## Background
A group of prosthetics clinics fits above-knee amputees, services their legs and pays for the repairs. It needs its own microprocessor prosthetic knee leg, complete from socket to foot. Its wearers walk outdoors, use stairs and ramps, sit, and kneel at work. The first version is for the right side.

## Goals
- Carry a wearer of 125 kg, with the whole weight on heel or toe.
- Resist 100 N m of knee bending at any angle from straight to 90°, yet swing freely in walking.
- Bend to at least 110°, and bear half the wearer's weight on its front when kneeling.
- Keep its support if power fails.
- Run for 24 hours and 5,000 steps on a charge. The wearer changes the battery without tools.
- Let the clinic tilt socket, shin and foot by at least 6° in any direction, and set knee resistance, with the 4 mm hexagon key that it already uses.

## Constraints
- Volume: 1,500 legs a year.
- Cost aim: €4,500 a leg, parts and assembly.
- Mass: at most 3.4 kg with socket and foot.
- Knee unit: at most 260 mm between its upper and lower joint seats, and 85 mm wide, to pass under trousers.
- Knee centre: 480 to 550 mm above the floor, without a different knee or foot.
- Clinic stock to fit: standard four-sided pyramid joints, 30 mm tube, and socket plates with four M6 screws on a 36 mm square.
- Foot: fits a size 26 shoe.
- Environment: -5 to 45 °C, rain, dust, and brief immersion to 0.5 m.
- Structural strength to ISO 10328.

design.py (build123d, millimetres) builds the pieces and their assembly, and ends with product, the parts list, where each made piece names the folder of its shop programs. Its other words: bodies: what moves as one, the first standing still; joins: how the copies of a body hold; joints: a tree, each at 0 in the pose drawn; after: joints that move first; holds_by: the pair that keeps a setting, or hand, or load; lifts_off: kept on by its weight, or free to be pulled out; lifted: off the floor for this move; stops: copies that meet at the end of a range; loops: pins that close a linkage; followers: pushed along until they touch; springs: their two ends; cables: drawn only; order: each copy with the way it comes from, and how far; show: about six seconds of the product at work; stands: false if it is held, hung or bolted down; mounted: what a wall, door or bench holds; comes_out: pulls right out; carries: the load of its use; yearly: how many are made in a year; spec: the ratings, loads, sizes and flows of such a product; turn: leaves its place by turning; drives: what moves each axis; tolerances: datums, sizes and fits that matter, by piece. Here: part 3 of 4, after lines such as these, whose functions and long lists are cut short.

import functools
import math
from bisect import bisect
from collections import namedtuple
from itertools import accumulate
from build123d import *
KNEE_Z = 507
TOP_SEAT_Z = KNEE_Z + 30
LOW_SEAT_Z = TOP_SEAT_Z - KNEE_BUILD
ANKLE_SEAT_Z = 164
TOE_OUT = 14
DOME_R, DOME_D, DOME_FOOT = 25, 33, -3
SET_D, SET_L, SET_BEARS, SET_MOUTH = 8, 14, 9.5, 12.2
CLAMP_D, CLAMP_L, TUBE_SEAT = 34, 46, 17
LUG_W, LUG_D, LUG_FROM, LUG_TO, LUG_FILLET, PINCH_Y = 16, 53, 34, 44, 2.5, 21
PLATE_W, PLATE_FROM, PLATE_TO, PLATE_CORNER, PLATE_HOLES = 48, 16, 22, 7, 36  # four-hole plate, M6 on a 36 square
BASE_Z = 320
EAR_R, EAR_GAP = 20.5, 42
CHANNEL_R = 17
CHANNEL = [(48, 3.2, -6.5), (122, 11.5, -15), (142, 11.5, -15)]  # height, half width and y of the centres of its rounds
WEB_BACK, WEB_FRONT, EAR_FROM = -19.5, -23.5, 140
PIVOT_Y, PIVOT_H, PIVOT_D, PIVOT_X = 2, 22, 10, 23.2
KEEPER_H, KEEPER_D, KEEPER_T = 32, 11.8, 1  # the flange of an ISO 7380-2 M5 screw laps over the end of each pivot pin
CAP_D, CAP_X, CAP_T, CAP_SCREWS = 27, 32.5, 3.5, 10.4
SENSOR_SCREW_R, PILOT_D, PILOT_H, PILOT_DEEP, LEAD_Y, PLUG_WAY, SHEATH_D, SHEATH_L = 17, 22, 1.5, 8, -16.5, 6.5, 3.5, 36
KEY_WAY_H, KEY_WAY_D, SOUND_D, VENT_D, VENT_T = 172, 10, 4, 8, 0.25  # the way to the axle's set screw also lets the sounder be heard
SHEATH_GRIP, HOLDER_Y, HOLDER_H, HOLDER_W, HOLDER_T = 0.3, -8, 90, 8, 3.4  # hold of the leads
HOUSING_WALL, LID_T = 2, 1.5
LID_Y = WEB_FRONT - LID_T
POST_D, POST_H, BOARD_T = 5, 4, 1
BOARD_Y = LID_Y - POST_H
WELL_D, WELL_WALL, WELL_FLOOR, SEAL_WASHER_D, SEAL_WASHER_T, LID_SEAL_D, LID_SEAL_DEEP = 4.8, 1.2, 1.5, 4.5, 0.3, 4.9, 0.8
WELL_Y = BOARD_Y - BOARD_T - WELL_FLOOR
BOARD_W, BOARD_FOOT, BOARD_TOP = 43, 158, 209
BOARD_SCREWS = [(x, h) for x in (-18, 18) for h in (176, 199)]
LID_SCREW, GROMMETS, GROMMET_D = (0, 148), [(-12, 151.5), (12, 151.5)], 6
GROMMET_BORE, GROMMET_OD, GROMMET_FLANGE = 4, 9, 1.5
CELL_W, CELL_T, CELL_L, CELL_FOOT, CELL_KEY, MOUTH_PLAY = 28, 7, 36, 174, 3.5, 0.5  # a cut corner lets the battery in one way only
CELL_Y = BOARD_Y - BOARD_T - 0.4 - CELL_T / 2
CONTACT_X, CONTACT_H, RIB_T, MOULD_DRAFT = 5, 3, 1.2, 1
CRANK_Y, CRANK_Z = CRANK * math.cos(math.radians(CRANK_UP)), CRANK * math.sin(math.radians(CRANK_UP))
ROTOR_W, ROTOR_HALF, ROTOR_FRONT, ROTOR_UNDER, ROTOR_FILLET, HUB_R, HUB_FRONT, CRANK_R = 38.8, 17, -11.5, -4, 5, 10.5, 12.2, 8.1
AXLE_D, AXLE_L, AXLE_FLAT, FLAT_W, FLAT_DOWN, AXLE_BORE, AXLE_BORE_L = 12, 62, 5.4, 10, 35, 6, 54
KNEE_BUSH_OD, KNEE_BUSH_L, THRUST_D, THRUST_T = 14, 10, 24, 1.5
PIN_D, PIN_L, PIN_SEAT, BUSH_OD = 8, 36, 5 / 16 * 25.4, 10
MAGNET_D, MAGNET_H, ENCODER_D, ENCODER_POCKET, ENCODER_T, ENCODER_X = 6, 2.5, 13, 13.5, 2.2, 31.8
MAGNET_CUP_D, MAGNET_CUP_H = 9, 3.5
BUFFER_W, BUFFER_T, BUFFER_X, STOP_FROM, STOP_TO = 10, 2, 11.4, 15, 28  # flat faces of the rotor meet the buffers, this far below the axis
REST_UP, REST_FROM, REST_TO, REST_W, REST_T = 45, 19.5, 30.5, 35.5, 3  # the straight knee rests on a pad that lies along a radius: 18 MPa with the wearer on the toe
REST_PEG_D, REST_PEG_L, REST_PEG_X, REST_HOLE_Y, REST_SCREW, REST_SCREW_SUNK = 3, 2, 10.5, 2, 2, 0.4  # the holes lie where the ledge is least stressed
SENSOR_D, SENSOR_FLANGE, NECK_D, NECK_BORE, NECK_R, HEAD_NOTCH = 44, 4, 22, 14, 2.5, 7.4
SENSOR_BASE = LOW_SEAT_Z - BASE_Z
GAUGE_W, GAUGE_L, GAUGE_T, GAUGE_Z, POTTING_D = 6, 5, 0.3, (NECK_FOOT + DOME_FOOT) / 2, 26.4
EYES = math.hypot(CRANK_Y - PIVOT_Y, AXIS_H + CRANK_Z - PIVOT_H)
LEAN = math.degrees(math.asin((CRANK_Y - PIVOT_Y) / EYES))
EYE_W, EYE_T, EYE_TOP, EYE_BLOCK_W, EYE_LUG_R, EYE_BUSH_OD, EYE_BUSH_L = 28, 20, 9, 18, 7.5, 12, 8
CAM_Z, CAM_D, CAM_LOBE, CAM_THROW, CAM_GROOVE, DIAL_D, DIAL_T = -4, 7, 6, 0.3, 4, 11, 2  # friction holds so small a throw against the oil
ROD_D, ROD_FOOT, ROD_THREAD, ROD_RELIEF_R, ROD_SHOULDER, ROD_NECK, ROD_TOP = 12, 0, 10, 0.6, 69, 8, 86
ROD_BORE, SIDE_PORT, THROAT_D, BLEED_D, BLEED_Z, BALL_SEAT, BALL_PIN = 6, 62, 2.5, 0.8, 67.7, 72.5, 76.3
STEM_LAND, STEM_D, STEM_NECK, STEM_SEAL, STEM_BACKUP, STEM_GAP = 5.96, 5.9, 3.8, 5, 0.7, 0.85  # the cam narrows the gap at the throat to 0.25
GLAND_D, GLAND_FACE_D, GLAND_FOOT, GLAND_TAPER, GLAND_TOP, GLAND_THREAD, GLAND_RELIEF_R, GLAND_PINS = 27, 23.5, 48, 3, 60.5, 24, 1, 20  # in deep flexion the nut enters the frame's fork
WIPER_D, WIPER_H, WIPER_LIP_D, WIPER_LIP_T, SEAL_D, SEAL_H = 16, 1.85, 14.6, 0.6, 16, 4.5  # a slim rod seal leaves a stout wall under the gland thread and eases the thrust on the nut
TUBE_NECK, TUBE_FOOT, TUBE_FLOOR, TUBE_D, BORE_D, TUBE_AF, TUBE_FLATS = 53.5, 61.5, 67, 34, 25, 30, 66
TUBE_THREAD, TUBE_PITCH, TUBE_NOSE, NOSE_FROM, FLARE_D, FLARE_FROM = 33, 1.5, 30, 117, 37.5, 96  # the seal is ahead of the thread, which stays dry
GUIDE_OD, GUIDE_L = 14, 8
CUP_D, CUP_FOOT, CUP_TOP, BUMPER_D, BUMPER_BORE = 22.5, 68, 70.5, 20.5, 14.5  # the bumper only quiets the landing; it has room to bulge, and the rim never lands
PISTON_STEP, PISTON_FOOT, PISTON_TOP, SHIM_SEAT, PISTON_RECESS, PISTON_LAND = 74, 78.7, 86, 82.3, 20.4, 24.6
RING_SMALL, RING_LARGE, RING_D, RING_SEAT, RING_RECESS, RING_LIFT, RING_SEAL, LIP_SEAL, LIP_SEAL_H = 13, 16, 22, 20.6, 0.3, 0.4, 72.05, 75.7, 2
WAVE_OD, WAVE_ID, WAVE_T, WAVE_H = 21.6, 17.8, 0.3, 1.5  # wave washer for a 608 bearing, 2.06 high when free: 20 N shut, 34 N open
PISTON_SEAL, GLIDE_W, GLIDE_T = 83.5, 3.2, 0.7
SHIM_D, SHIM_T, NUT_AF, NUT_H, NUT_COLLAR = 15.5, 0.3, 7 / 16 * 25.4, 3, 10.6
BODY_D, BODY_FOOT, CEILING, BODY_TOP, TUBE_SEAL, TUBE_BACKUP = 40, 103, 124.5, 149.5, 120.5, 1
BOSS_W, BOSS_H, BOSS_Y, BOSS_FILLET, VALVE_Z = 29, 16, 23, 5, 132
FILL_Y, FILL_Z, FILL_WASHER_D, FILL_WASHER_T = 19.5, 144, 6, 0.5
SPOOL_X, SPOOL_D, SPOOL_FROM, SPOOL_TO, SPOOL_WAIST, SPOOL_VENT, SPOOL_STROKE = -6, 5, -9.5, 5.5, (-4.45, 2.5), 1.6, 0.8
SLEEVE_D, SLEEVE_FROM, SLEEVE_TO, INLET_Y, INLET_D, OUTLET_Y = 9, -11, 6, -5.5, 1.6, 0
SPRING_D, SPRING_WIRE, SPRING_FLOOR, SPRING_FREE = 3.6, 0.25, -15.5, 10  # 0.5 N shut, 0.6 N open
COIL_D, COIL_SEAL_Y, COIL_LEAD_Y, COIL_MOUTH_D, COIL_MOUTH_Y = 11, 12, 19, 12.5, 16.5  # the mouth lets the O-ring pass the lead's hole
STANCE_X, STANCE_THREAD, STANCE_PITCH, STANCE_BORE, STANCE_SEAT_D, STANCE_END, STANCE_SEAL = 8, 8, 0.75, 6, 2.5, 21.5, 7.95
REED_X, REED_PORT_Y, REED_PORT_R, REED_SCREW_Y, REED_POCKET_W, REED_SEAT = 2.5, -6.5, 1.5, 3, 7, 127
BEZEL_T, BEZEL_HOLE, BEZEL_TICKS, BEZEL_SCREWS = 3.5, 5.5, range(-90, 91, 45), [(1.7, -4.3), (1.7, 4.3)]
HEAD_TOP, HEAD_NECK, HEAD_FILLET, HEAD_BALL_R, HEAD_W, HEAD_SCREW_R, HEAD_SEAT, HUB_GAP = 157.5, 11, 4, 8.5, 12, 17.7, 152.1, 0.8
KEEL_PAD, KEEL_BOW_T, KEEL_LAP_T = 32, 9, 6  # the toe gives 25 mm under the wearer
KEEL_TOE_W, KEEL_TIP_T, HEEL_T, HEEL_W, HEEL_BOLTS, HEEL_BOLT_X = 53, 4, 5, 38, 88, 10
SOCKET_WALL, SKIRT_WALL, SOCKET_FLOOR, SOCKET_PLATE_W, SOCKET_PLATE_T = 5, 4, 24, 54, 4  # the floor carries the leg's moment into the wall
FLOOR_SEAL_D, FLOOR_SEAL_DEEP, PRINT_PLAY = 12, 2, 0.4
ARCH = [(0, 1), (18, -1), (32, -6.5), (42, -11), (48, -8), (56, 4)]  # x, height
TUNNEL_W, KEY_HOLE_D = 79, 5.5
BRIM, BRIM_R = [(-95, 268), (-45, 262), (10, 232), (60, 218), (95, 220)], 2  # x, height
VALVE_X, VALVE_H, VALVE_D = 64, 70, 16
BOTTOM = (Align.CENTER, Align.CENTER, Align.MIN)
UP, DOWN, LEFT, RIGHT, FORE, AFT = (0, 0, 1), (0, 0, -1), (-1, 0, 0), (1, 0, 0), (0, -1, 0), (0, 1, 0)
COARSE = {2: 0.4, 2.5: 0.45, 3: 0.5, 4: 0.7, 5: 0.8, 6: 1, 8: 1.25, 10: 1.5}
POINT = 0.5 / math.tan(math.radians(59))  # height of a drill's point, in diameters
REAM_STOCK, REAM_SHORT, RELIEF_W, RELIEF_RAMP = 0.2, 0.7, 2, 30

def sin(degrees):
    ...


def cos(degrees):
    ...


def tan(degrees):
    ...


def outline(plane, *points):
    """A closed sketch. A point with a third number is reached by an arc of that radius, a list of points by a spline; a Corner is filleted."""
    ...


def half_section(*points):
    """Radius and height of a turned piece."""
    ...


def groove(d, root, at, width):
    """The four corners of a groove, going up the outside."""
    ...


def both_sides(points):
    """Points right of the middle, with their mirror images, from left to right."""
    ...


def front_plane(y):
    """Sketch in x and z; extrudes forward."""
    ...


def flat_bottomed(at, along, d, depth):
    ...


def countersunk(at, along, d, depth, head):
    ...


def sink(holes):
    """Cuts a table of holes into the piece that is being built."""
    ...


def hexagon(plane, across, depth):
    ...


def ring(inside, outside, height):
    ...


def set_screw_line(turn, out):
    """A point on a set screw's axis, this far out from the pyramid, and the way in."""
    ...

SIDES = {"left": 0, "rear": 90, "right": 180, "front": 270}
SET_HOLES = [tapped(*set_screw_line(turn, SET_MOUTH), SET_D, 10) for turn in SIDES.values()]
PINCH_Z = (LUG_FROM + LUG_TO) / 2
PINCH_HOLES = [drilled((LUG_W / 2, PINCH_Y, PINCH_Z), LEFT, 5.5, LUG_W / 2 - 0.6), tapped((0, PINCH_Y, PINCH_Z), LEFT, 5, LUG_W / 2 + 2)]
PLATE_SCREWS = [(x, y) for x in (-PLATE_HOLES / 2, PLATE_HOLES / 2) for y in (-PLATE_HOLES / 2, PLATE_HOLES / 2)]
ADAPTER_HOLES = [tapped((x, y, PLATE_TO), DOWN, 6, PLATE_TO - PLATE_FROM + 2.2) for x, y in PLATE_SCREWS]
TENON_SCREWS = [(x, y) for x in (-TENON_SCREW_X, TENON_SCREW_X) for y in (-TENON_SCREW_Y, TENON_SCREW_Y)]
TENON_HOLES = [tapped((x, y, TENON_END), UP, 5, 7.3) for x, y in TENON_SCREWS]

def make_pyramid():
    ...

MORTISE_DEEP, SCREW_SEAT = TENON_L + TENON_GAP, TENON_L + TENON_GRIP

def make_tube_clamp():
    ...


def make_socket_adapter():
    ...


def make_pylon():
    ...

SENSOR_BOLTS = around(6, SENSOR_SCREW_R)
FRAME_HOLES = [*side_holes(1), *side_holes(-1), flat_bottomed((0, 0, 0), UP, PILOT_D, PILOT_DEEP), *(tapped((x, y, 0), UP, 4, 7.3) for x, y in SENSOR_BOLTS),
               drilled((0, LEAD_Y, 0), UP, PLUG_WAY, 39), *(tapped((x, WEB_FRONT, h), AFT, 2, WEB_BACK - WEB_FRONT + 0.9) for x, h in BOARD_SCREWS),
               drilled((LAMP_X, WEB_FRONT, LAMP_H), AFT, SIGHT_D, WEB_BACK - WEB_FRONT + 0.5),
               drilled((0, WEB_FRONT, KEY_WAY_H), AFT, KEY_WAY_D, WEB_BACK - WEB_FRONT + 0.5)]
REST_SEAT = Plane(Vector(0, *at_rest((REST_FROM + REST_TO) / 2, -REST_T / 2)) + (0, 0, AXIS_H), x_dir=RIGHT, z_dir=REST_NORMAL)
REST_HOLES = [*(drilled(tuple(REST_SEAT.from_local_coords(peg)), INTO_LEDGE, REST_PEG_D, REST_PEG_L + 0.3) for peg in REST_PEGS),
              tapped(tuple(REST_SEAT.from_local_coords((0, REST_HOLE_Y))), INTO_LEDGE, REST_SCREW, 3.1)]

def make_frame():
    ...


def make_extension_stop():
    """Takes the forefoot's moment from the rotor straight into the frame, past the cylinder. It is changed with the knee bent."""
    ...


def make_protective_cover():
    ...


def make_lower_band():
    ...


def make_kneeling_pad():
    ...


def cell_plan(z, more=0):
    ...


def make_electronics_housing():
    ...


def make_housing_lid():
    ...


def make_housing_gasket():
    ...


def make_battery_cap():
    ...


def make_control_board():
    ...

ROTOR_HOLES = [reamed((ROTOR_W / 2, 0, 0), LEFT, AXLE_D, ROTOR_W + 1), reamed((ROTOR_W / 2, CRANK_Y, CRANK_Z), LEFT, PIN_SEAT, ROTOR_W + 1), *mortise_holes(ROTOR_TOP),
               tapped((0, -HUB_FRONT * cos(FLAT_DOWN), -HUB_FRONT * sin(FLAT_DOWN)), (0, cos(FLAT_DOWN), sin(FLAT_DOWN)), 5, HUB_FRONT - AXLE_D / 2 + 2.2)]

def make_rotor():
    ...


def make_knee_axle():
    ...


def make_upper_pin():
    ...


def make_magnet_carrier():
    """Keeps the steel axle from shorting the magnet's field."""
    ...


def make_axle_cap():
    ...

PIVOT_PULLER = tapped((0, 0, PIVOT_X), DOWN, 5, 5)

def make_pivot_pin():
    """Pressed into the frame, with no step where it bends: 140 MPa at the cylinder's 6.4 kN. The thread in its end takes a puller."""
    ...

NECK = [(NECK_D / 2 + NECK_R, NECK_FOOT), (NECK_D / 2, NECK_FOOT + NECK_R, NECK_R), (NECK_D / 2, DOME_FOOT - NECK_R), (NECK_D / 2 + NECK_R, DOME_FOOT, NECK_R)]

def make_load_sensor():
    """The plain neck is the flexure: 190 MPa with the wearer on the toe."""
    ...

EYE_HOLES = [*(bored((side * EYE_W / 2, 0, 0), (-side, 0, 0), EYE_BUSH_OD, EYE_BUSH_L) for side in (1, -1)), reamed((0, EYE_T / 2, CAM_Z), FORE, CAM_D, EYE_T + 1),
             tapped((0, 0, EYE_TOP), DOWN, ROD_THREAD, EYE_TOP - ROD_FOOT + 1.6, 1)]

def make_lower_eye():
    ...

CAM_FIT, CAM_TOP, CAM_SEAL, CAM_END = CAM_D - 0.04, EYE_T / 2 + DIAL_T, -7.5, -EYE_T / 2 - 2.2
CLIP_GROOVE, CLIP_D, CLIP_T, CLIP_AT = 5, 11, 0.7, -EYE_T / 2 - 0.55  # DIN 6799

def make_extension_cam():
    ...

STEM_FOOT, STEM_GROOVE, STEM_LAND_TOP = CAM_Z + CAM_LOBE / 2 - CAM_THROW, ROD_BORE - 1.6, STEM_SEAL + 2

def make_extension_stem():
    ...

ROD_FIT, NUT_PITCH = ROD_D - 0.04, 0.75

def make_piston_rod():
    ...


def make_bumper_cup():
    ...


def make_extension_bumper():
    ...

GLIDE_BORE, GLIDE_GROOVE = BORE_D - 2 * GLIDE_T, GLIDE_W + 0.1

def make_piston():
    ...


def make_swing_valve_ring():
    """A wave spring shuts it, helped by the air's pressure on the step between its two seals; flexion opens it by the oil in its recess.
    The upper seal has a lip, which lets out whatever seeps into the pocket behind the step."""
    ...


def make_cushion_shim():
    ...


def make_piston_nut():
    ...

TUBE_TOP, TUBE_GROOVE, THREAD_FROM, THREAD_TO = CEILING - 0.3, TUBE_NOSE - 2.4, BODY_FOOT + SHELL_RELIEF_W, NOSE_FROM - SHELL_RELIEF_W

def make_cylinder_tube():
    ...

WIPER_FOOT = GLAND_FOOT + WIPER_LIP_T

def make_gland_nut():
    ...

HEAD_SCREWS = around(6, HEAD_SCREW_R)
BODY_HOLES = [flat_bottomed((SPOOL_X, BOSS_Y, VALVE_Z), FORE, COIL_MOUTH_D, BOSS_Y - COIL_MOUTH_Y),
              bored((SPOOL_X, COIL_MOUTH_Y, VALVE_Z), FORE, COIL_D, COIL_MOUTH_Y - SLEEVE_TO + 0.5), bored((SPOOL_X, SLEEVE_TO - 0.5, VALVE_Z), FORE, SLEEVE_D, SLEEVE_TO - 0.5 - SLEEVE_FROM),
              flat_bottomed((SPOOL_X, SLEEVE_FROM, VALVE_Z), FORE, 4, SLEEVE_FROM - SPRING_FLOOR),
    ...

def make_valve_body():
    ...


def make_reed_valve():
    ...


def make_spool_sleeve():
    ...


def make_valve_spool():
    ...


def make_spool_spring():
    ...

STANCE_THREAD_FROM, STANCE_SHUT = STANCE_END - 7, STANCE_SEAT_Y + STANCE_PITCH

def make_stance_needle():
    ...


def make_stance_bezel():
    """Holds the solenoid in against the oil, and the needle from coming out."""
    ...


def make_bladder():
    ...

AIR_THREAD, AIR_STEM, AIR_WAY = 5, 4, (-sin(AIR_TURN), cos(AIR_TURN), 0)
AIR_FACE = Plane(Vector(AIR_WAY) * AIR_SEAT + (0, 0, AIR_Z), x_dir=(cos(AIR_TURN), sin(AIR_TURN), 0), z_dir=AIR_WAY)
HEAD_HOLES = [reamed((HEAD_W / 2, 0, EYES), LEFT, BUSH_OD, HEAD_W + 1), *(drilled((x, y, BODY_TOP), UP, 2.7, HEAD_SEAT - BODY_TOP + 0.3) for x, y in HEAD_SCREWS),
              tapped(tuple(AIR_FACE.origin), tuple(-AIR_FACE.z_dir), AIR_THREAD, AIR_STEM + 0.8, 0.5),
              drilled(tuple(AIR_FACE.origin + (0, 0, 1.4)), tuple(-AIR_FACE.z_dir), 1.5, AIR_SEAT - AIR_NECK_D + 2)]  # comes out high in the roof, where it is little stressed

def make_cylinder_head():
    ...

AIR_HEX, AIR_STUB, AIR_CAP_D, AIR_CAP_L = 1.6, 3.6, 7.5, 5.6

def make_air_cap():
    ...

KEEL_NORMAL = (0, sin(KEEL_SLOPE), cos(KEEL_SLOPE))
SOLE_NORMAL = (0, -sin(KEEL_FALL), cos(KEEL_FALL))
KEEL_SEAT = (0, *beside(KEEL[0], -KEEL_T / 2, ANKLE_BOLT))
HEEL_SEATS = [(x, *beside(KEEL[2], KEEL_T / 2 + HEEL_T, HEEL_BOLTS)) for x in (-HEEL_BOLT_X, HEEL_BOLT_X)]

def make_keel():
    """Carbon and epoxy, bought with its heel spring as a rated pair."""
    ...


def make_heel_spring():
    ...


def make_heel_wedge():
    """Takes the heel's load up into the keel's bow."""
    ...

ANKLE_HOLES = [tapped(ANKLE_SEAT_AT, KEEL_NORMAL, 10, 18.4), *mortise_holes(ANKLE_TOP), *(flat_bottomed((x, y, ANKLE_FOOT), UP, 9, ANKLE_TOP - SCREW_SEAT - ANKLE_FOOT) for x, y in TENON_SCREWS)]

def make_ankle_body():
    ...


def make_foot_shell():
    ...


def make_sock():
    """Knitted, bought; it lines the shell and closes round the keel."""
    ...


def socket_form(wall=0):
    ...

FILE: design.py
def make_socket():
    """Laminated or printed to each wearer's limb."""
    outer, inner, skirt = socket_form(), socket_form(SOCKET_WALL), socket_form(SKIRT_WALL)
    floor, arch = PLATE_TO + SOCKET_FLOOR, both_sides(ARCH)
    with BuildPart() as limb:
        add(inner)
        split(bisect_by=Plane.XY.offset(floor))
    with BuildPart() as hollow:
        add(skirt)
        split(bisect_by=Plane.XY.offset(PLATE_TO), keep=Keep.BOTTOM)
    with BuildPart() as socket:
        add(outer)
        extrude(outline(Plane.XZ, arch[0], arch[1:], (arch[-1][0], -30), (arch[0][0], -30)), 100, both=True, mode=Mode.SUBTRACT)
        extrude(outline(Plane.XZ, BRIM[0], BRIM[1:], (BRIM[-1][0], 300), (BRIM[0][0], 300)), 100, both=True, mode=Mode.SUBTRACT)
        with Locations(Plane((VALVE_X, 0, VALVE_H), z_dir=LEFT)):  # boss for the suction valve
            Cylinder(VALVE_D / 2 + 6, 12, align=BOTTOM)
        add(limb.part, mode=Mode.SUBTRACT)
        fillet(socket.faces().sort_by(Axis.Z)[-1].edges(), BRIM_R)
        add(hollow.part, mode=Mode.SUBTRACT)
        with BuildSketch(front_plane(-20)):  # the frame swings through here
            with Locations((0, PLATE_TO)):
                RectangleRounded(TUNNEL_W, 80, 6, align=(Align.CENTER, Align.MAX))
        extrude(amount=-80, mode=Mode.SUBTRACT)
        with BuildSketch(Plane.XY.offset(floor)):  # the socket plate lies flush
            RectangleRounded(SOCKET_PLATE_W + 2 * PRINT_PLAY, SOCKET_PLATE_W + 2 * PRINT_PLAY, PLATE_CORNER + PRINT_PLAY)
        extrude(amount=-SOCKET_PLATE_T, mode=Mode.SUBTRACT)
        sink([flat_bottomed((x, y, PLATE_TO), UP, d, depth) for x, y in PLATE_SCREWS for d, depth in ((6.6, SOCKET_FLOOR), (FLOOR_SEAL_D, FLOOR_SEAL_DEEP))])
        sink([flat_bottomed((VALVE_X, 0, VALVE_H), LEFT, VALVE_D + PRINT_PLAY, 15)])
        sink([flat_bottomed(*set_screw_line(SIDES[side], 50), KEY_HOLE_D, 15) for side in ("left", "right")])  # a key reaches the set screws
    return socket.part


SOCKET_PLATE_HOLES = [countersunk((x, y, SOCKET_PLATE_T), DOWN, 6.4, SOCKET_PLATE_T + 0.5, 13.4) for x, y in PLATE_SCREWS]


def socket_plate_plan():
    with BuildSketch() as sketch:
        RectangleRounded(SOCKET_PLATE_W, SOCKET_PLATE_W, PLATE_CORNER)
    return sketch.sketch


def make_socket_plate():
    """Spreads the four screws' pull over the socket's floor."""
    with BuildPart() as plate:
        extrude(socket_plate_plan(), SOCKET_PLATE_T)
        sink(SOCKET_PLATE_HOLES)
    return plate.part


# ================================================================ bought parts
CAP_HEADS = {2: (3.8, 1.5), 2.5: (4.5, 2), 3: (5.5, 2.5), 4: (7, 3), 5: (8.5, 4)}  # ISO 4762: head, key

BUTTON_HEADS = {5: (9.5, 2.75, 3), 10: (17.5, 5.5, 6)}  # ISO 7380: head, height, key


def shank(d, length):
    tip = min(0.12 * d, 0.6)
    return [(0, -length), (d / 2 - tip, -length), (d / 2, tip - length)]


def make_cap_screw(d, length):
    head, key = CAP_HEADS[d]
    with BuildPart() as screw:
        revolve(half_section(*shank(d, length), (d / 2, 0), (head / 2, 0), (head / 2, 0.9 * d), (head / 2 - 0.1 * d, d), (0, d)), Axis.Z)
        hexagon(Plane.XY.offset(d), key, 0.55 * d)
    return screw.part


def make_button_screw(d, length):
    head, height, key = BUTTON_HEADS[d]
    with BuildPart() as screw:
        revolve(half_section(*shank(d, length), (d / 2, 0), (head / 2, 0), (head / 2, 0.15 * height), (0.2 * head + 0.2, height, -0.5 * head), (0, height)), Axis.Z)
        hexagon(Plane.XY.offset(height), key, 0.6 * height)
    return screw.part


def make_keeper_screw(length):
    button = make_button_screw(5, length)
    with BuildPart() as screw:
        add(button)
        Cylinder(KEEPER_D / 2, KEEPER_T, align=BOTTOM)
    return screw.part


def make_countersunk_screw(d, length):
    with BuildPart() as screw:
        revolve(half_section(*shank(d, length), (d / 2, -0.62 * d), (1.12 * d, 0), (0, 0)), Axis.Z)
        hexagon(Plane.XY, 2 * d / 3, 0.44 * d)
    return screw.part


def make_set_screw(d, length):
    with BuildPart() as screw:
        revolve(half_section(*shank(d, length), (d / 2, 0), (0, 0)), Axis.Z)
        hexagon(Plane.XY, d / 2, min(0.58 * d, 0.5 * length))
    return screw.part


def make_tapping_screw(length):
    with BuildPart() as screw:
        revolve(half_section((0, -length), (0.2, -length), (1.1, 1.76 - length), (1.1, 0), (2.1, 0), (2.1, 1), (1.4, 1.8), (0, 1.8)), Axis.Z)
        with Locations((0, 0, 1.8)):
            Box(2.2, 0.5, 2, mode=Mode.SUBTRACT)
            Box(0.5, 2.2, 2, mode=Mode.SUBTRACT)
    return screw.part


def make_lock_nut():
    with BuildPart() as nut:
        with BuildSketch():
            RegularPolygon(5, 6, major_radius=False)
        extrude(amount=5.2)
        Cylinder(4.7, 7, align=BOTTOM)
        Hole(3)
    return nut.part


def make_e_clip():
    with BuildPart() as clip:
        with BuildSketch():
            Circle(CLIP_D / 2)
            Circle(CLIP_GROOVE / 2, mode=Mode.SUBTRACT)
            Rectangle(0.82 * CLIP_GROOVE, CLIP_D, align=(Align.CENTER, Align.MIN), mode=Mode.SUBTRACT)
        extrude(amount=CLIP_T)
    return clip.part


def make_o_ring(bore, cord):
    with BuildPart() as seal:
        Torus((bore + cord) / 2, cord / 2)
    return seal.part


def make_rod(d, length, edge=0.2):
    with BuildPart() as rod:
        Cylinder(d / 2, length, align=BOTTOM)
        chamfer(rod.edges().filter_by(GeomType.CIRCLE), edge)
    return rod.part


def make_ball(d):
    with BuildPart() as ball:
        Sphere(d / 2)
    return ball.part


def make_bush(bore, length):
    r = bore / 2
    with BuildPart() as bush:
        revolve(half_section((r + 0.2, 0), (r + 0.8, 0), (r + 1, 0.6), (r + 1, length - 0.6), (r + 0.8, length), (r + 0.2, length), (r, length - 0.2), (r, 0.2)), Axis.Z)
    return bush.part


def make_u_cup(bore, outside, height):
    r, out, lip = bore / 2, outside / 2, (outside - bore) / 6
    with BuildPart() as seal:
        revolve(half_section((r + 0.2 * lip, 0), (out - 0.2 * lip, 0), (out - 0.15 * lip, 0.4 * height), (out + 0.3 * lip, 0.8 * height), (out - 0.4 * lip, height), (out - lip, height), ((r + out) / 2, 0.55 * height),
                             (r + lip, height), (r + 0.4 * lip, height), (r - 0.3 * lip, 0.8 * height), (r + 0.15 * lip, 0.4 * height)), Axis.Z)
    return seal.part


def make_glide_band():
    with BuildPart() as band:
        add(ring(GLIDE_BORE, BORE_D - 0.03, GLIDE_W))
        with BuildSketch(Plane.XZ):  # the stepped joint
            with Locations((-2, GLIDE_W / 4), (2, 3 * GLIDE_W / 4)):
                Rectangle(0.6, GLIDE_W / 2)
            with Locations((0, GLIDE_W / 2)):
                Rectangle(4.6, 0.05)
        extrude(amount=BORE_D, mode=Mode.SUBTRACT)
    return band.part


def make_wave_washer():
    rise = (WAVE_H - WAVE_T) / 2
    edges = [Edge.make_spline([(d / 2 * cos(turn), d / 2 * sin(turn), rise + rise * cos(3 * turn)) for turn in range(0, 360, 10)], periodic=True) for d in (WAVE_ID, WAVE_OD)]
    with BuildPart() as washer:
        extrude(Face.make_surface_from_curves(*edges), amount=WAVE_T, dir=UP)
    return washer.part


def make_wiper():
    r = ROD_D / 2
    with BuildPart() as wiper:
        revolve(half_section((r - 0.05, -1), (r + 0.6, -1), (r + 1.1, 0), (WIPER_D / 2 + 0.1, 0), (WIPER_D / 2 + 0.1, WIPER_H), (r + 0.3, WIPER_H)), Axis.Z)
    return wiper.part


PLUNGER_D, PLUNGER_END = 3, 18


def make_solenoid_coil():
    d = COIL_D - 0.06
    with BuildPart() as coil:
        revolve(half_section((PLUNGER_D / 2 + 0.04, SLEEVE_TO), (d / 2 - 0.4, SLEEVE_TO), (d / 2, SLEEVE_TO + 0.4), *groove(d, COIL_D - 1.6, COIL_SEAL_Y, 1.3), *groove(d, COIL_D - 3.4, COIL_LEAD_Y, 2.4), (d / 2, BOSS_Y), (0, BOSS_Y),
                             (0, PLUNGER_END), (PLUNGER_D / 2 + 0.04, PLUNGER_END)), Axis.Z)
    return coil.part


def make_air_valve():
    with BuildPart() as valve:
        with BuildSketch():
            RegularPolygon(3.5, 6, major_radius=False)
        extrude(amount=AIR_HEX)
        with Locations((0, 0, -AIR_STEM)):
            Cylinder(AIR_THREAD / 2, AIR_STEM + AIR_HEX + AIR_STUB, align=BOTTOM)
        Hole(0.8)
    return valve.part


def make_suction_valve():
    with BuildPart() as valve:
        revolve(half_section((2, -8), (VALVE_D / 2, -8), (VALVE_D / 2, 0), (12, 0), (12, 3), (10, 5), (2, 5)), Axis.Z)
    return valve.part


def make_grommet():
    r, bore, out, top = GROMMET_D / 2, GROMMET_BORE / 2, GROMMET_OD / 2, LID_T + GROMMET_FLANGE
    with BuildPart() as grommet:
        revolve(half_section((bore, -GROMMET_FLANGE), (out, -GROMMET_FLANGE), (out, 0), (r, 0), (r, LID_T), (out, LID_T), (out, top), (bore, top)), Axis.Z)
        fillet(grommet.edges().filter_by(GeomType.CIRCLE).group_by(SortBy.RADIUS)[-1], 0.4 * GROMMET_FLANGE)
    return grommet.part


def make_battery():
    with BuildPart() as battery:
        extrude(cell_plan(CELL_FOOT), CELL_L)
    return battery.part


def make_gauge():
    with BuildPart() as gauge:
        add(ring(NECK_D, NECK_D + 2 * GAUGE_T, GAUGE_L))
        Box(GAUGE_W, NECK_D, GAUGE_L, align=(Align.CENTER, Align.MIN, Align.MIN), mode=Mode.INTERSECT)
    return gauge.part


GAUGE_PLACES = [Pos(0, 0, GAUGE_Z - GAUGE_L / 2) * Rot(0, 0, turn) for turn in (180, 0)]


def make_gauge_potting():
    """Poured round the neck, over the gauges and their soldered joints."""
    gauge = make_gauge()
    with BuildPart() as potting:
        revolve(half_section(*NECK), Axis.Z)
        Cylinder(POTTING_D / 2, -2 * SENSOR_BASE, mode=Mode.INTERSECT)
        with Locations(*GAUGE_PLACES):
            add(gauge, mode=Mode.SUBTRACT)
    return potting.part


def make_cable_holder():
    with BuildPart() as holder:
        Box(HOLDER_W, HOLDER_W, 1, align=BOTTOM)
        Box(4, HOLDER_W / 2, HOLDER_T, align=BOTTOM)
        with BuildSketch(Plane.XZ):
            with Locations((0, HOLDER_T / 2 + 0.1)):
                Circle(0.8)
                Rectangle(0.9, HOLDER_T, align=(Align.CENTER, Align.MIN))
        extrude(amount=HOLDER_W / 4, both=True, mode=Mode.SUBTRACT)
    return holder.part


def make_block(width, depth, height, corner):
    with BuildPart() as block:
        with BuildSketch():
            RectangleRounded(width, depth, corner)
        extrude(amount=height)
    return block.part


# ================================================================ places
def facing(at, way, x=None):
    """Puts a piece's origin at a point, with its z along a way."""
    return Plane(at, x_dir=x, z_dir=way).location


def against(way):
    return tuple(-v for v in way)


def point(place, at):
    return [round(v, 3) for v in (place * Pos(at)).position]


def heading(place, way):
    return [round(v, 5) for v in (place * Pos(way)).position - place.position]


THIGH, KNEE, SHANK = Pos(0, 0, TOP_SEAT_Z), Pos(0, 0, KNEE_Z), Pos(0, 0, BASE_Z)
LOW_SEAT = Pos(0, 0, LOW_SEAT_Z) * Rot(0, 180, 0)
FOOT = Rot(0, 0, -TOE_OUT)
ANKLE_SEAT = FOOT * Pos(0, 0, ANKLE_SEAT_Z)
SEATS = {"socket": THIGH, "shin": LOW_SEAT, "ankle": ANKLE_SEAT}
DAMPER = SHANK * Pos(0, PIVOT_Y, PIVOT_H) * Rot(-LEAN, 0, 0)
SPOOL, STANCE = (DAMPER * facing((x, 0, VALVE_Z), AFT, RIGHT) for x in (SPOOL_X, STANCE_X))
CAM = DAMPER * facing((0, 0, CAM_Z), AFT, RIGHT)
BEZEL = DAMPER * facing((0, BOSS_Y, VALVE_Z), AFT, RIGHT)
AIR_PORT = DAMPER * AIR_FACE.location
BOARD = SHANK * facing((0, BOARD_Y - BOARD_T, BOARD_FOOT), AFT, LEFT)
WALL_LEAN = math.degrees(math.atan2(CHANNEL[1][1] - CHANNEL[0][1], CHANNEL[1][0] - CHANNEL[0][0]))
WALL_X = CHANNEL[0][1] + (HOLDER_H - CHANNEL[0][0]) * tan(WALL_LEAN) + CHANNEL_R / cos(WALL_LEAN)
HOLDER = SHANK * facing((-WALL_X, HOLDER_Y, HOLDER_H), (cos(WALL_LEAN), 0, sin(WALL_LEAN)), AFT)
BALL_D = 3
BALL_Z = BALL_SEAT - POINT * (4 - THROAT_D) + math.sqrt(BALL_D**2 - THROAT_D**2) / 2


def set_screw_place(seat, turn):
    at, way = set_screw_line(turn, SET_L)
    return seat * facing(at, against(way))


SET_SCREWS = [(joint, side, set_screw_place(seat, turn)) for joint, seat in SEATS.items() for side, turn in SIDES.items()]
AXLE_SCREW = KNEE * Rot(FLAT_DOWN, 0, 0) * facing((0, -AXLE_FLAT - 6, 0), FORE)
TENON_SEATS = (THIGH, ANKLE_SEAT)
FILL_PORT = DAMPER * facing((0, FILL_Y, FILL_Z), AFT)
ANKLE_WASHER_T = 2

if __name__ == "__main__":
    pyramid, clamp, knee_bush, cap, pivot, shim = make_pyramid(), make_tube_clamp(), make_bush(AXLE_D, KNEE_BUSH_L), make_axle_cap(), make_pivot_pin(), make_cushion_shim()
    set_m8, tenon_m5, cap_m2, head_screw, cap_m4, cap_m5 = make_set_screw(SET_D, SET_L), make_cap_screw(5, 14), make_cap_screw(2, 6), make_cap_screw(2.5, 8), make_cap_screw(4, 10), make_cap_screw(5, 16)
    sunk_m6, long_m6, nut_m6, long_m2, keeper = make_countersunk_screw(6, 20), make_countersunk_screw(6, 30), make_lock_nut(), make_cap_screw(2, 12), make_keeper_screw(8)
    eye_bush, thrust, buffer, gauge, grommet = make_bush(PIVOT_D, EYE_BUSH_L), ring(AXLE_D + 0.25, THRUST_D, THRUST_T), make_block(BUFFER_W, STOP_TO - STOP_FROM, BUFFER_T, 1), make_gauge(), make_grommet()
    small_ring, floor_ring, lid_ring, seal_washer = make_o_ring(4.2, 1), make_o_ring(6, 2.5), make_o_ring(2.5, 1), ring(2.2, SEAL_WASHER_D, SEAL_WASHER_T)
    assembly = Compound(children=[
        THIGH * make_socket(),  # Socket-1
        THIGH * make_socket_adapter(),  # Socket adapter-1
        THIGH * Pos(0, 0, PLATE_TO + SOCKET_FLOOR - SOCKET_PLATE_T) * make_socket_plate(),  # Socket plate-1
        *[THIGH * Pos(x, y, PLATE_TO + FLOOR_SEAL_DEEP / 2) * floor_ring for x, y in PLATE_SCREWS],  # Socket O-ring
        *[THIGH * Pos(x, y, PLATE_TO + SOCKET_FLOOR) * long_m6 for x, y in PLATE_SCREWS],  # Socket screw, thread lock
        THIGH * facing((VALVE_X, 0, VALVE_H), RIGHT) * make_suction_valve(),  # Suction valve-1
        *[seat * pyramid for seat in TENON_SEATS],  # Pyramid
        *[place * set_m8 for _, _, place in SET_SCREWS],  # Alignment screw, thread lock
        *[seat * facing((x, y, DOME_FOOT - SCREW_SEAT), DOWN) * tenon_m5 for seat in TENON_SEATS for x, y in TENON_SCREWS],  # Pyramid screw, thread lock
        KNEE * make_rotor(),  # Knee rotor-1
        KNEE * Rot(FLAT_DOWN, 0, 0) * facing((0, 0, 0), RIGHT, DOWN) * make_knee_axle(),  # Knee axle-1
        AXLE_SCREW * make_set_screw(5, 6),  # Axle set screw-1
        KNEE * facing((AXLE_L / 2 - MAGNET_CUP_H, 0, 0), RIGHT) * make_magnet_carrier(),  # Magnet carrier-1
        KNEE * facing((AXLE_L / 2 - MAGNET_H, 0, 0), RIGHT) * make_rod(MAGNET_D, MAGNET_H),  # Encoder magnet-1
        KNEE * facing((-PIN_L / 2, CRANK_Y, CRANK_Z), RIGHT) * make_upper_pin(),  # Upper pin-1
        *[KNEE * facing((side * ROTOR_W / 2, 0, 0), (side, 0, 0)) * thrust for side in (1, -1)],  # Thrust washer
        *[KNEE * facing((side * (EAR_GAP / 2 + 0.2), 0, 0), (side, 0, 0)) * knee_bush for side in (1, -1)],  # Knee bush
        *[KNEE * facing((side * CAP_X, 0, 0), (side, 0, 0), UP) * cap for side in (1, -1)],  # Axle cap
        *[KNEE * facing((side * (CAP_X + CAP_T - 2.2), y, 0), (side, 0, 0)) * cap_m2 for side in (1, -1) for y in (-CAP_SCREWS, CAP_SCREWS)],  # Axle cap screw
        KNEE * facing((ENCODER_X, 0, 0), RIGHT) * make_rod(ENCODER_D, ENCODER_T),  # Knee angle encoder-1
        SHANK * make_frame(),  # Frame-1
        *[KNEE * facing((x, WEB_BACK, -(STOP_FROM + STOP_TO) / 2), AFT, RIGHT) * buffer for x in (-BUFFER_X, BUFFER_X)],  # Flexion buffer
        SHANK * REST_SEAT.location * make_extension_stop(),  # Extension stop-1
        SHANK * REST_SEAT.location * Pos(0, REST_HOLE_Y, REST_T - REST_SCREW_SUNK) * make_countersunk_screw(REST_SCREW, 5),  # Stop screw-1
        *[SHANK * facing((0, PIVOT_Y, PIVOT_H), (side, 0, 0)) * pivot for side in (1, -1)],  # Pivot pin
        *[SHANK * facing((side * PIVOT_X, PIVOT_Y, KEEPER_H), (side, 0, 0)) * keeper for side in (1, -1)],  # Keeper screw
        SHANK * make_protective_cover(),  # Protective cover-1
        SHANK * make_kneeling_pad(),  # Kneeling pad-1
        SHANK * make_electronics_housing(),  # Electronics housing-1
        SHANK * make_housing_gasket(),  # Housing gasket-1
        SHANK * make_housing_lid(),  # Housing lid-1
        SHANK * facing((0, WEB_FRONT, KEY_WAY_H), AFT) * make_rod(VENT_D, VENT_T, 0.05),  # Sound vent-1
        BOARD * make_control_board(),  # Control board-1
        *[SHANK * facing((x, WELL_Y - SEAL_WASHER_T, h), FORE) * long_m2 for x, h in BOARD_SCREWS],  # Housing screw
        *[SHANK * facing((x, WELL_Y, h), FORE) * seal_washer for x, h in (*BOARD_SCREWS, LID_SCREW)],  # Sealing washer
        *[SHANK * facing((x, WEB_FRONT - LID_SEAL_DEEP / 2, h), AFT) * lid_ring for x, h in BOARD_SCREWS],  # Lid O-ring
        SHANK * facing((LID_SCREW[0], WELL_Y - SEAL_WASHER_T, LID_SCREW[1]), FORE) * make_tapping_screw(6.5),  # Lid screw-1
        *[SHANK * facing((x, LID_Y, h), AFT) * grommet for x, h in GROMMETS],  # Grommet
        *[SHANK * Pos(x, CELL_Y, CELL_FOOT - CONTACT_H - 0.05) * make_block(5, 5.5, CONTACT_H + 0.05, 0.5) for x in (-CONTACT_X, CONTACT_X)],  # Battery contact
        SHANK * make_battery(),  # Battery-1
        SHANK * make_battery_cap(),  # Battery cap-1
        LOW_SEAT * make_load_sensor(),  # Load sensor-1
        *[LOW_SEAT * place * gauge for place in GAUGE_PLACES],  # Strain gauge
        LOW_SEAT * make_gauge_potting(),  # Gauge potting-1
        *[SHANK * facing((x, y, -SENSOR_FLANGE), DOWN) * cap_m4 for x, y in SENSOR_BOLTS],  # Sensor screw, thread lock
        SHANK * Pos(0, LEAD_Y, -SENSOR_FLANGE) * ring(2, SHEATH_D, SHEATH_L),  # Load lead sleeve-1
        HOLDER * make_cable_holder(),  # Cable holder-1
        SHANK * make_lower_band(),  # Lower band-1
        DAMPER * make_lower_eye(),  # Lower eye-1
        *[DAMPER * facing((side * EYE_W / 2, 0, 0), (-side, 0, 0)) * eye_bush for side in (1, -1)],  # Lower eye bush
        CAM * make_extension_cam(),  # Extension cam-1
        CAM * Pos(0, 0, CAM_SEAL) * make_o_ring(5, 1),  # Cam O-ring-1
        CAM * Pos(0, 0, CLIP_AT - CLIP_T / 2) * make_e_clip(),  # Cam clip-1
        DAMPER * make_extension_stem(),  # Extension stem-1
        *[place * small_ring for place in (DAMPER * Pos(0, 0, STEM_SEAL), STANCE * Pos(0, 0, STANCE_SEAL))],  # Needle O-ring
        DAMPER * Pos(0, 0, STEM_SEAL - 0.65 - STEM_BACKUP) * ring(STEM_GROOVE, ROD_BORE, STEM_BACKUP),  # Stem back-up ring-1
        DAMPER * make_piston_rod(),  # Piston rod-1
        DAMPER * Pos(0, 0, BALL_Z) * make_ball(BALL_D),  # Check ball-1
        DAMPER * facing((-ROD_NECK / 2, 0, BALL_PIN), RIGHT) * make_rod(1.5, ROD_NECK),  # Check ball pin-1
        DAMPER * make_bumper_cup(),  # Bumper cup-1
        DAMPER * Pos(0, 0, TUBE_FLOOR) * make_extension_bumper(),  # Extension bumper-1
        DAMPER * make_piston(),  # Piston-1
        DAMPER * Pos(0, 0, PISTON_SEAL) * make_o_ring(21.5, 1),  # Piston O-ring-1
        DAMPER * Pos(0, 0, PISTON_SEAL - GLIDE_W / 2) * make_glide_band(),  # Piston glide band-1
        DAMPER * Pos(0, 0, RING_SEAL) * make_o_ring(11, 1),  # Lower valve O-ring-1
        DAMPER * Pos(0, 0, LIP_SEAL) * make_u_cup(RING_SMALL, RING_LARGE, LIP_SEAL_H),  # Upper valve seal-1
        DAMPER * Pos(0, 0, CUP_TOP) * make_wave_washer(),  # Swing valve spring-1
        DAMPER * make_swing_valve_ring(),  # Swing valve ring-1
        *[DAMPER * Pos(0, 0, SHIM_SEAT + k * SHIM_T) * shim for k in range(2)],  # Cushion shim
        DAMPER * Pos(0, 0, SHIM_SEAT + 2 * SHIM_T) * make_piston_nut(),  # Piston nut-1
        DAMPER * make_cylinder_tube(),  # Cylinder tube-1
        DAMPER * Pos(0, 0, TUBE_FLOOR - GUIDE_L - 0.2) * make_bush(ROD_D, GUIDE_L),  # Rod bushing-1
        DAMPER * Pos(0, 0, TUBE_NECK) * make_u_cup(ROD_D, SEAL_D, SEAL_H),  # Rod seal-1
        DAMPER * make_gland_nut(),  # Gland nut-1
        DAMPER * Pos(0, 0, WIPER_FOOT) * make_wiper(),  # Rod wiper-1
        DAMPER * Pos(0, 0, TUBE_SEAL) * make_o_ring(27, 1.5),  # Tube O-ring-1
        DAMPER * Pos(0, 0, TUBE_SEAL - 1 - TUBE_BACKUP) * ring(TUBE_GROOVE, TUBE_NOSE, TUBE_BACKUP),  # Tube back-up ring-1
        DAMPER * make_valve_body(),  # Valve body-1
        DAMPER * Pos(REED_X, REED_SCREW_Y, REED_SEAT - SHIM_T) * make_reed_valve(),  # Reed valve-1
        DAMPER * facing((REED_X, REED_SCREW_Y, REED_SEAT - SHIM_T), DOWN) * make_cap_screw(2, 4),  # Reed screw-1
        SPOOL * make_spool_sleeve(),  # Spool sleeve-1
        SPOOL * make_valve_spool(),  # Valve spool-1
        SPOOL * Pos(0, 0, SPRING_FLOOR) * make_spool_spring(),  # Spool spring-1
        SPOOL * make_solenoid_coil(),  # Solenoid coil-1
        SPOOL * Pos(0, 0, SPOOL_TO) * make_rod(PLUNGER_D, PLUNGER_END - SPOOL_TO),  # Solenoid plunger-1
        SPOOL * Pos(0, 0, COIL_SEAL_Y) * make_o_ring(9, 1),  # Solenoid O-ring-1
        DAMPER * facing((SPOOL_X - COIL_D / 2, COIL_LEAD_Y, VALVE_Z), LEFT) * ring(2, SHEATH_D, 4),  # Solenoid lead sleeve-1
        STANCE * make_stance_needle(),  # Stance needle-1
        BEZEL * make_stance_bezel(),  # Stance bezel-1
        *[BEZEL * Pos(x, -z, BEZEL_T - 2) * cap_m2 for x, z in BEZEL_SCREWS],  # Bezel screw
        FILL_PORT * ring(3.2, FILL_WASHER_D, FILL_WASHER_T),  # Fill washer-1
        FILL_PORT * Pos(0, 0, FILL_WASHER_T) * make_cap_screw(3, 5),  # Fill screw-1
        DAMPER * make_bladder(),  # Bladder-1
        DAMPER * make_cylinder_head(),  # Cylinder head-1
        *[DAMPER * Pos(x, y, HEAD_SEAT) * head_screw for x, y in HEAD_SCREWS],  # Head screw
        DAMPER * facing((-HEAD_W / 2, 0, EYES), RIGHT) * make_bush(PIN_D, HEAD_W),  # Upper eye bush-1
        AIR_PORT * make_air_valve(),  # Air valve-1
        AIR_PORT * Pos(0, 0, AIR_HEX) * make_air_cap(),  # Air cap-1
        *[seat * clamp for seat in (LOW_SEAT, ANKLE_SEAT)],  # Tube clamp
        *[seat * facing((LUG_W / 2, PINCH_Y, PINCH_Z), RIGHT) * cap_m5 for seat in (LOW_SEAT, ANKLE_SEAT)],  # Clamp screw, thread lock
        Pos(0, 0, ANKLE_SEAT_Z + TUBE_SEAT) * make_pylon(),  # Pylon-1
        FOOT * make_ankle_body(),  # Ankle body-1
        FOOT * make_keel(),  # Keel-1
        FOOT * facing(KEEL_SEAT, against(KEEL_NORMAL)) * ring(10.5, 20, ANKLE_WASHER_T),  # Ankle washer-1
        FOOT * facing(KEEL_SEAT, against(KEEL_NORMAL)) * Pos(0, 0, ANKLE_WASHER_T) * make_button_screw(10, 30),  # Ankle bolt, thread lock-1
        FOOT * make_heel_spring(),  # Heel spring-1
        FOOT * make_heel_wedge(),  # Heel wedge-1
        *[FOOT * facing(at, against(SOLE_NORMAL)) * sunk_m6 for at in HEEL_SEATS],  # Heel bolt
        *[FOOT * facing(at, SOLE_NORMAL) * Pos(0, 0, HEEL_T + KEEL_LAP_T) * nut_m6 for at in HEEL_SEATS],  # Heel nut
        FOOT * make_sock(),  # Sock-1
        FOOT * make_foot_shell(),  # Foot shell-1
    ])


# ================================================================ product
def made(name, material, finish, **more):
    return {name: {"folder": name.lower().replace(" ", "_"), "material": material, "finish": finish, **more}}


def bought(name, what, material=None, finish=None, grams=None, **more):
    return {name: {"bought": what, **{k: v for k, v in (("material", material), ("finish", finish), ("grams", grams)) if v}, **more}}


def inside_threads(holes):
    return [{"male": False, "d": h.d, "pitch": h.pitch, "from": list(h.at), "to": list(Vector(h.at) + Vector(h.along) * h.depth)} for h in holes if h.kind == "tap"]


def thread(male, d, pitch, z0, z1):
    return {"male": male, "d": d, "pitch": pitch, "from": [0, 0, z0], "to": [0, 0, z1]}


def copies(name, *numbers):
    return [f"{name}-{k}" for k in numbers]


def put(names, way=None, travel=0, **more):
    return {"put": [names] if isinstance(names, str) else names, **({"from": list(way), "travel": travel} if way else {}), **more}


def group(name, *steps):
    return {"group": name, "steps": list(steps)}


def lead(d, *points):
    return {"d": d, "finish": "black rubber", "through": [[body, point(place, at), heading(place, Vector(way).normalized())] for body, place, at, way in points]}


def wires(count, d, *points):
    """Single wires that run side by side."""
    shifts = [(k - (count - 1) / 2) * (d + 0.05) for k in range(count)]
    return [lead(d, *((body, place, Vector(at) + Vector(way).cross(Vector(-0.5, 1, -1)).normalized() * shift, way) for body, place, at, way in points)) for shift in shifts]


def plug_in(x, grommet, shift=0):
    """From behind the lid, through a grommet, up into a socket at the board's lower edge."""
    gx, gh = grommet
    return [("shank", SHANK, (gx + shift, WEB_FRONT + GROMMET_FLANGE, gh), FORE), ("shank", SHANK, (gx + shift, LID_Y - GROMMET_FLANGE, gh), FORE), ("shank", SHANK, (x, BOARD_Y + 0.6, BOARD_FOOT - 0.5), UP)]


ALLOY, HARD, STAINLESS, STRIP = "aluminium 7075-T6", "stainless steel 420", "stainless steel 303", "stainless spring steel 301"
BLACK, SKIN, BRIGHT = "#18181a anodised", "#dcb096 plastic", "stainless steel"
LINED, SHORE_90 = "bronze strip with sintered bronze and PTFE lining", "rubber NBR, 90 Shore A"
AXIAL, REARWARD = heading(DAMPER, UP), heading(DAMPER, AFT)
ALIGN = "Alignment screw, thread lock"
BACK_OFF, SCREW_OUT = 1260, 3600  # three and a half turns free a pyramid through its whole tilt; ten take the screw out
WEARER, OIL_BAR, AIR_BAR = 1226, 570, 70  # 125 kg; 100 N m anywhere from 0 to 90 degrees, on the rod's area; twice what a quick, warm stroke makes of 100 psi
SOLENOID = "tubular push solenoid 3.7 V 4 ohm, 3.4 W pulsed, wet armature 5, 11 x 17, stroke 0.8, 1.1 N at the start"

CARBON, GAUGE_H, GAUGE_R = "carbon fibre and epoxy laminate", SENSOR_BASE - GAUGE_Z, NECK_D / 2 + GAUGE_T
SOCKETS_X = {"gauges": -13, "solenoid": -4.5, "battery": 4, "encoder": 12}
PYRAMID_JOINTS = {"socket": ("rotor", "socket", "socket", "Pyramid-1"), "shin": ("shank", "pylon", "pylon", "Load sensor-1"),
                  "ankle": ("pylon", "foot", "pylon", "Pyramid-2")}  # on, moves, carrier of the screws, pyramid
SENSOR_SCREWS = copies("Sensor screw, thread lock", *range(1, len(SENSOR_BOLTS) + 1))
HEAD_SCREW_COPIES = copies("Head screw", *range(1, len(HEAD_SCREWS) + 1))
SCREW_BODIES = {f"{joint} {side} screw": [f"{ALIGN}-{k}"] for k, (joint, side, _) in enumerate(SET_SCREWS, 1)}


def set_screws(joint):
    return [put(f"{ALIGN}-{k}", heading(place, UP), SET_L) for k, (at, _, place) in enumerate(SET_SCREWS, 1) if at == joint]


product = {
    "name": "Microprocessor prosthetic knee leg",
    "yearly": 1500,
    "pieces": {
        **made("Frame", ALLOY, "polished aluminium", threads=inside_threads(FRAME_HOLES + REST_HOLES)),
        **made("Knee rotor", ALLOY, BLACK, threads=inside_threads(ROTOR_HOLES)),
        **made("Knee axle", HARD, "stainless steel"),
        **made("Upper pin", HARD, "stainless steel"),
        **made("Magnet carrier", ALLOY, "aluminium"),
        **made("Axle cap", ALLOY, BLACK),
        **made("Pivot pin", HARD, "stainless steel", threads=inside_threads([PIVOT_PULLER])),
        **made("Load sensor", HARD, "stainless steel"),
        **made("Pyramid", HARD, "stainless steel", threads=inside_threads(TENON_HOLES)),
        **made("Protective cover", "TPU", "#2b2b2d plastic"),
        **made("Lower band", "TPU", "#1c1c1e plastic"),
        **made("Kneeling pad", "rubber EPDM", "#262627 rubber"),
        **made("Electronics housing", "PA6-GF30", "black plastic"),
        **made("Housing lid", "copolyester", "clear"),
        **made("Housing gasket", "foam", "black rubber"),  # closed-cell EPDM
        **made("Battery cap", "rubber EPDM", "black rubber"),
        **made("Control board", "FR4", "green"),
        **made("Lower eye", ALLOY, "aluminium", threads=inside_threads(EYE_HOLES)),
        **made("Extension cam", HARD, "stainless steel"),
        **made("Extension stem", HARD, "stainless steel"),
        **made("Piston rod", HARD, "chrome", threads=[thread(True, ROD_THREAD, 1, ROD_FOOT, EYE_TOP - RELIEF_W), thread(True, ROD_NECK, NUT_PITCH, SHIM_SEAT, ROD_TOP)]),
        **made("Bumper cup", HARD, "stainless steel"),
        **made("Extension bumper", "TPU", "#a83a2c plastic"),  # 85 Shore A
        **made("Piston", ALLOY, "aluminium"),
        **made("Swing valve ring", ALLOY, "dark grey anodised"),
        **made("Cushion shim", STRIP, "stainless steel", flexible=True),
        **made("Piston nut", HARD, "stainless steel", threads=[thread(False, ROD_NECK, NUT_PITCH, 0, NUT_H)]),
        # Once shut, the cylinder is filled under vacuum through its fill port with 25 ml of shock-absorber oil, and charged with air; neither is a piece
        **made("Cylinder tube", HARD, "stainless steel", threads=[thread(True, GLAND_THREAD, 1, TUBE_NECK, TUBE_FOOT - RELIEF_W), thread(True, TUBE_THREAD, TUBE_PITCH, THREAD_FROM, THREAD_TO)]),
        **made("Gland nut", HARD, "stainless steel", threads=[thread(False, GLAND_THREAD, 1, TUBE_NECK + RELIEF_W, GLAND_TOP)]),
        **made("Valve body", HARD, "stainless steel", threads=[thread(False, TUBE_THREAD, TUBE_PITCH, BODY_FOOT, THREAD_TO), *inside_threads(BODY_HOLES)]),
        **made("Reed valve", STRIP, "stainless steel", flexible=True),
        **made("Spool sleeve", HARD, "stainless steel"),
        **made("Valve spool", HARD, "stainless steel"),
        **made("Spool spring", "stainless steel 304", "stainless steel"),
        **made("Stance needle", STAINLESS, "stainless steel", threads=[thread(True, STANCE_THREAD, STANCE_PITCH, STANCE_THREAD_FROM, STANCE_END)]),
        **made("Stance bezel", ALLOY, "dark grey anodised"),
        **made("Bladder", "rubber NBR", "black rubber"),
        **made("Cylinder head", ALLOY, BLACK, threads=inside_threads(HEAD_HOLES)),
        **made("Air cap", "brass C360", "brass", threads=[thread(False, AIR_THREAD, 0.5, 0, AIR_STUB + 0.1)]),
        **made("Tube clamp", HARD, "stainless steel", threads=inside_threads(SET_HOLES + PINCH_HOLES)),
        **made("Pylon", ALLOY, "polished aluminium"),
        **made("Ankle body", ALLOY, BLACK, threads=inside_threads(ANKLE_HOLES)),
        **made("Heel wedge", "rubber NR", "black rubber"),  # 70 Shore A
        **made("Foot shell", "rubber EPDM", SKIN),
        **made("Socket", "PA12", "#c98f78 plastic"),
        **made("Socket plate", ALLOY, "aluminium"),
        **made("Socket adapter", HARD, "stainless steel", threads=inside_threads(SET_HOLES + ADAPTER_HOLES)),
        **made("Extension stop", "acetal (POM)", "black plastic"),
        # Thread lock sets and seals the threads in metal, but for the needle, the air cap and the lock nuts; the housing's screws carry it as a dry patch.
        **bought("Socket screw, thread lock", "ISO10642 M6x30", finish="zinc steel"),
        **bought(ALIGN, "ISO4026 M8x14", finish="zinc steel"),
        **bought("Pyramid screw, thread lock", "ISO4762 M5x14 12.9", finish="zinc flake steel"),
        **bought("Axle set screw", "ISO4026 M5x6", finish=BRIGHT),
        **bought("Keeper screw", "flanged button head screw M5 x 8, A2, ISO 7380-2", "stainless steel 304", BRIGHT, 2.4, threads=[thread(True, 5, COARSE[5], 0, -8)]),
        **bought("Stop screw", "ISO10642 M2x5", finish=BRIGHT),
        **bought("Axle cap screw", "ISO4762 M2x6", finish=BRIGHT),
        **bought("Bezel screw", "ISO4762 M2x6", finish=BRIGHT),
        **bought("Reed screw", "ISO4762 M2x4"),
        **bought("Head screw", "ISO4762 M2.5x8 12.9", finish="zinc flake steel"),
        **bought("Fill screw", "ISO4762 M3x5", finish=BRIGHT),
        **bought("Fill washer", "nylon sealing washer 3.2 x 6 x 0.5", "PA6", "white plastic", 0.01),
        **bought("Sensor screw, thread lock", "ISO4762 M4x10 12.9", finish="zinc flake steel"),
        **bought("Clamp screw, thread lock", "ISO4762 M5x16", finish="zinc steel"),
        **bought("Housing screw", "ISO4762 M2x12", finish=BRIGHT),
        **bought("Lid screw", "TAPPING 2.2x6.5", finish=BRIGHT),
        **bought("Sealing washer", "nylon sealing washer 2.2 x 4.5 x 0.3", "PA6", "white plastic", 0.01),
        **bought("Ankle bolt, thread lock", "ISO7380 M10x30 10.9", finish="zinc steel"),
        **bought("Ankle washer", "ISO7089 M10", finish="zinc steel"),
        **bought("Heel bolt", "ISO10642 M6x20", finish=BRIGHT),
        **bought("Heel nut", "ISO7040 M6", finish=BRIGHT),
        **bought("Cam clip", "DIN6799 5", finish="stainless steel"),
        **bought("Check ball", "BALL 3"),
        **bought("Check ball pin", "ISO2338 1.5x8"),
        **bought("Encoder magnet", "MAGNET 6x2.5"),  # magnetised across its diameter
        **bought("Cam O-ring", "ORING 5x1", "rubber NBR"),
        **bought("Needle O-ring", "ORING 4.2x1", SHORE_90),
        **bought("Solenoid O-ring", "ORING 9x1", "rubber NBR"),
        **bought("Lower valve O-ring", "ORING 11x1", SHORE_90),
        **bought("Piston O-ring", "ORING 21.5x1", "rubber NBR"),
        **bought("Tube O-ring", "ORING 27x1.5", SHORE_90),
        **bought("Socket O-ring", "ORING 6x2.5", "rubber EPDM"),
        **bought("Lid O-ring", "ORING 2.5x1", "rubber EPDM"),
        **bought("Stem back-up ring", "back-up ring 4.4 x 6 x 0.7, uncut", SHORE_90, "black rubber", 0.01),
        **bought("Tube back-up ring", "back-up ring 27.6 x 30 x 1, uncut", SHORE_90, "black rubber", 0.15),
        **bought("Knee bush", "wrapped composite bush 12 x 14 x 10, bronze-backed", LINED, "bronze", 3.3),
        **bought("Thrust washer", "composite thrust washer 12 x 24 x 1.5, bronze and PTFE", "bronze with PTFE lining", "bronze", 3.5),
        **bought("Lower eye bush", "wrapped composite bush 10 x 12 x 8, bronze-backed", LINED, "bronze", 2.2),
        **bought("Upper eye bush", "wrapped composite bush 8 x 10 x 12, bronze-backed", LINED, "bronze", 2.7),
        **bought("Rod bushing", "wrapped composite bush 12 x 14 x 8", "mild steel strip with sintered bronze and PTFE lining", "tin-plated steel", 2.4),
        **bought("Rod seal", "hydraulic rod seal 12 x 16 x 4.5, polyurethane u-cup with anti-extrusion ring, 600 bar", "polyurethane rubber", "blue", 0.45),
        **bought("Upper valve seal", "hydraulic piston seal 13 x 16 x 2, low-friction polyurethane u-cup, 600 bar", "polyurethane rubber", "blue", 0.13),
        **bought("Piston glide band", "piston glide band 25 x 23.6 x 3.2, step-cut, carbon-filled PTFE", "PTFE", "black plastic", 0.35, flexible=True),
        **bought("Swing valve spring", "wave spring washer for bearing 608, 21.6 x 17.8 x 0.3, 30 N", "spring steel", "bright steel", 0.28, flexible=True),
        **bought("Rod wiper", "rod wiper for a 12 x 16 x 1.85 groove, polyurethane", "polyurethane rubber", "black rubber", 0.3),
        **bought("Flexion buffer", "self-adhesive polyurethane pad 10 x 13 x 2, 95 Shore A", "polyurethane rubber", "black rubber", 0.35),
        **bought("Grommet", "rubber grommet for a 6 mm hole, 6 x 4, 1.5 mm panel, slit, potted with peelable silicone", "rubber EPDM", "black rubber", 0.23),
        **bought("Sound vent", "self-adhesive acoustic vent 8 x 4, expanded PTFE, IP68", "PTFE", "black fabric", 0.01, flexible=True),
        **bought("Solenoid coil", SOLENOID, "steel", "nickel", 9),
        **bought("Solenoid plunger", SOLENOID, "steel", "bright steel", 1),
        **bought("Air valve", "air filling valve M5 x 0.5, 100 bar, with sealing ring", "brass", "brass", 1.5, threads=[thread(True, AIR_THREAD, 0.5, -AIR_STEM, 0), thread(True, AIR_THREAD, 0.5, AIR_HEX, AIR_HEX + AIR_STUB)]),
        **bought("Suction valve", "socket expulsion valve 16 mm", "ABS", "white plastic", 5),
        **bought("Knee angle encoder", "Hall magnetic angle encoder, 12 bit, 3 V 2 mA, potted disc 13 x 2.2", "epoxy", "black plastic", 0.6),
        **bought("Strain gauge", "foil strain gauge half bridge 5 kOhm, 6 x 5", "polyimide", "#b5772a plastic", 0.02),
        **bought("Gauge potting", "soft polyurethane potting resin, for strain gauges under water", "polyurethane resin", "black rubber", 1.8),
        **bought("Battery", "lithium-ion battery 3.7 V 0.71 Ah, with protection board, thermistor, pull ribbon and keyed corner, 28 x 36 x 7", "plastic", "dark grey plastic", 16),
        **bought("Battery contact", "sprung battery contact, gold plated, 2 A, 5 x 5.5 x 3", "phosphor bronze", "gold", 0.2),
        **bought("Load lead sleeve", "silicone cable sleeve 2 x 3.5, 36 long", "silicone", "black rubber", 0.3),
        **bought("Solenoid lead sleeve", "silicone cable sleeve 2 x 3.5, 4 long", "silicone", "black rubber", 0.03),
        **bought("Cable holder", "self-adhesive cable holder 8 x 8, for 1.5 mm", "PA6", "black plastic", 0.1),
        **bought("Keel", "prosthetic foot keel, carbon fibre, split toe, size 26, 125 kg, tested to ISO 10328", CARBON, "#18181a plastic", 155),
        **bought("Heel spring", "prosthetic heel spring, carbon fibre, size 26, 125 kg, tested to ISO 10328", CARBON, "#18181a plastic", 39),
        **bought("Sock", "knitted polyethylene foot sock, size 26", "fabric", "#e4e0de fabric", 16),
    },
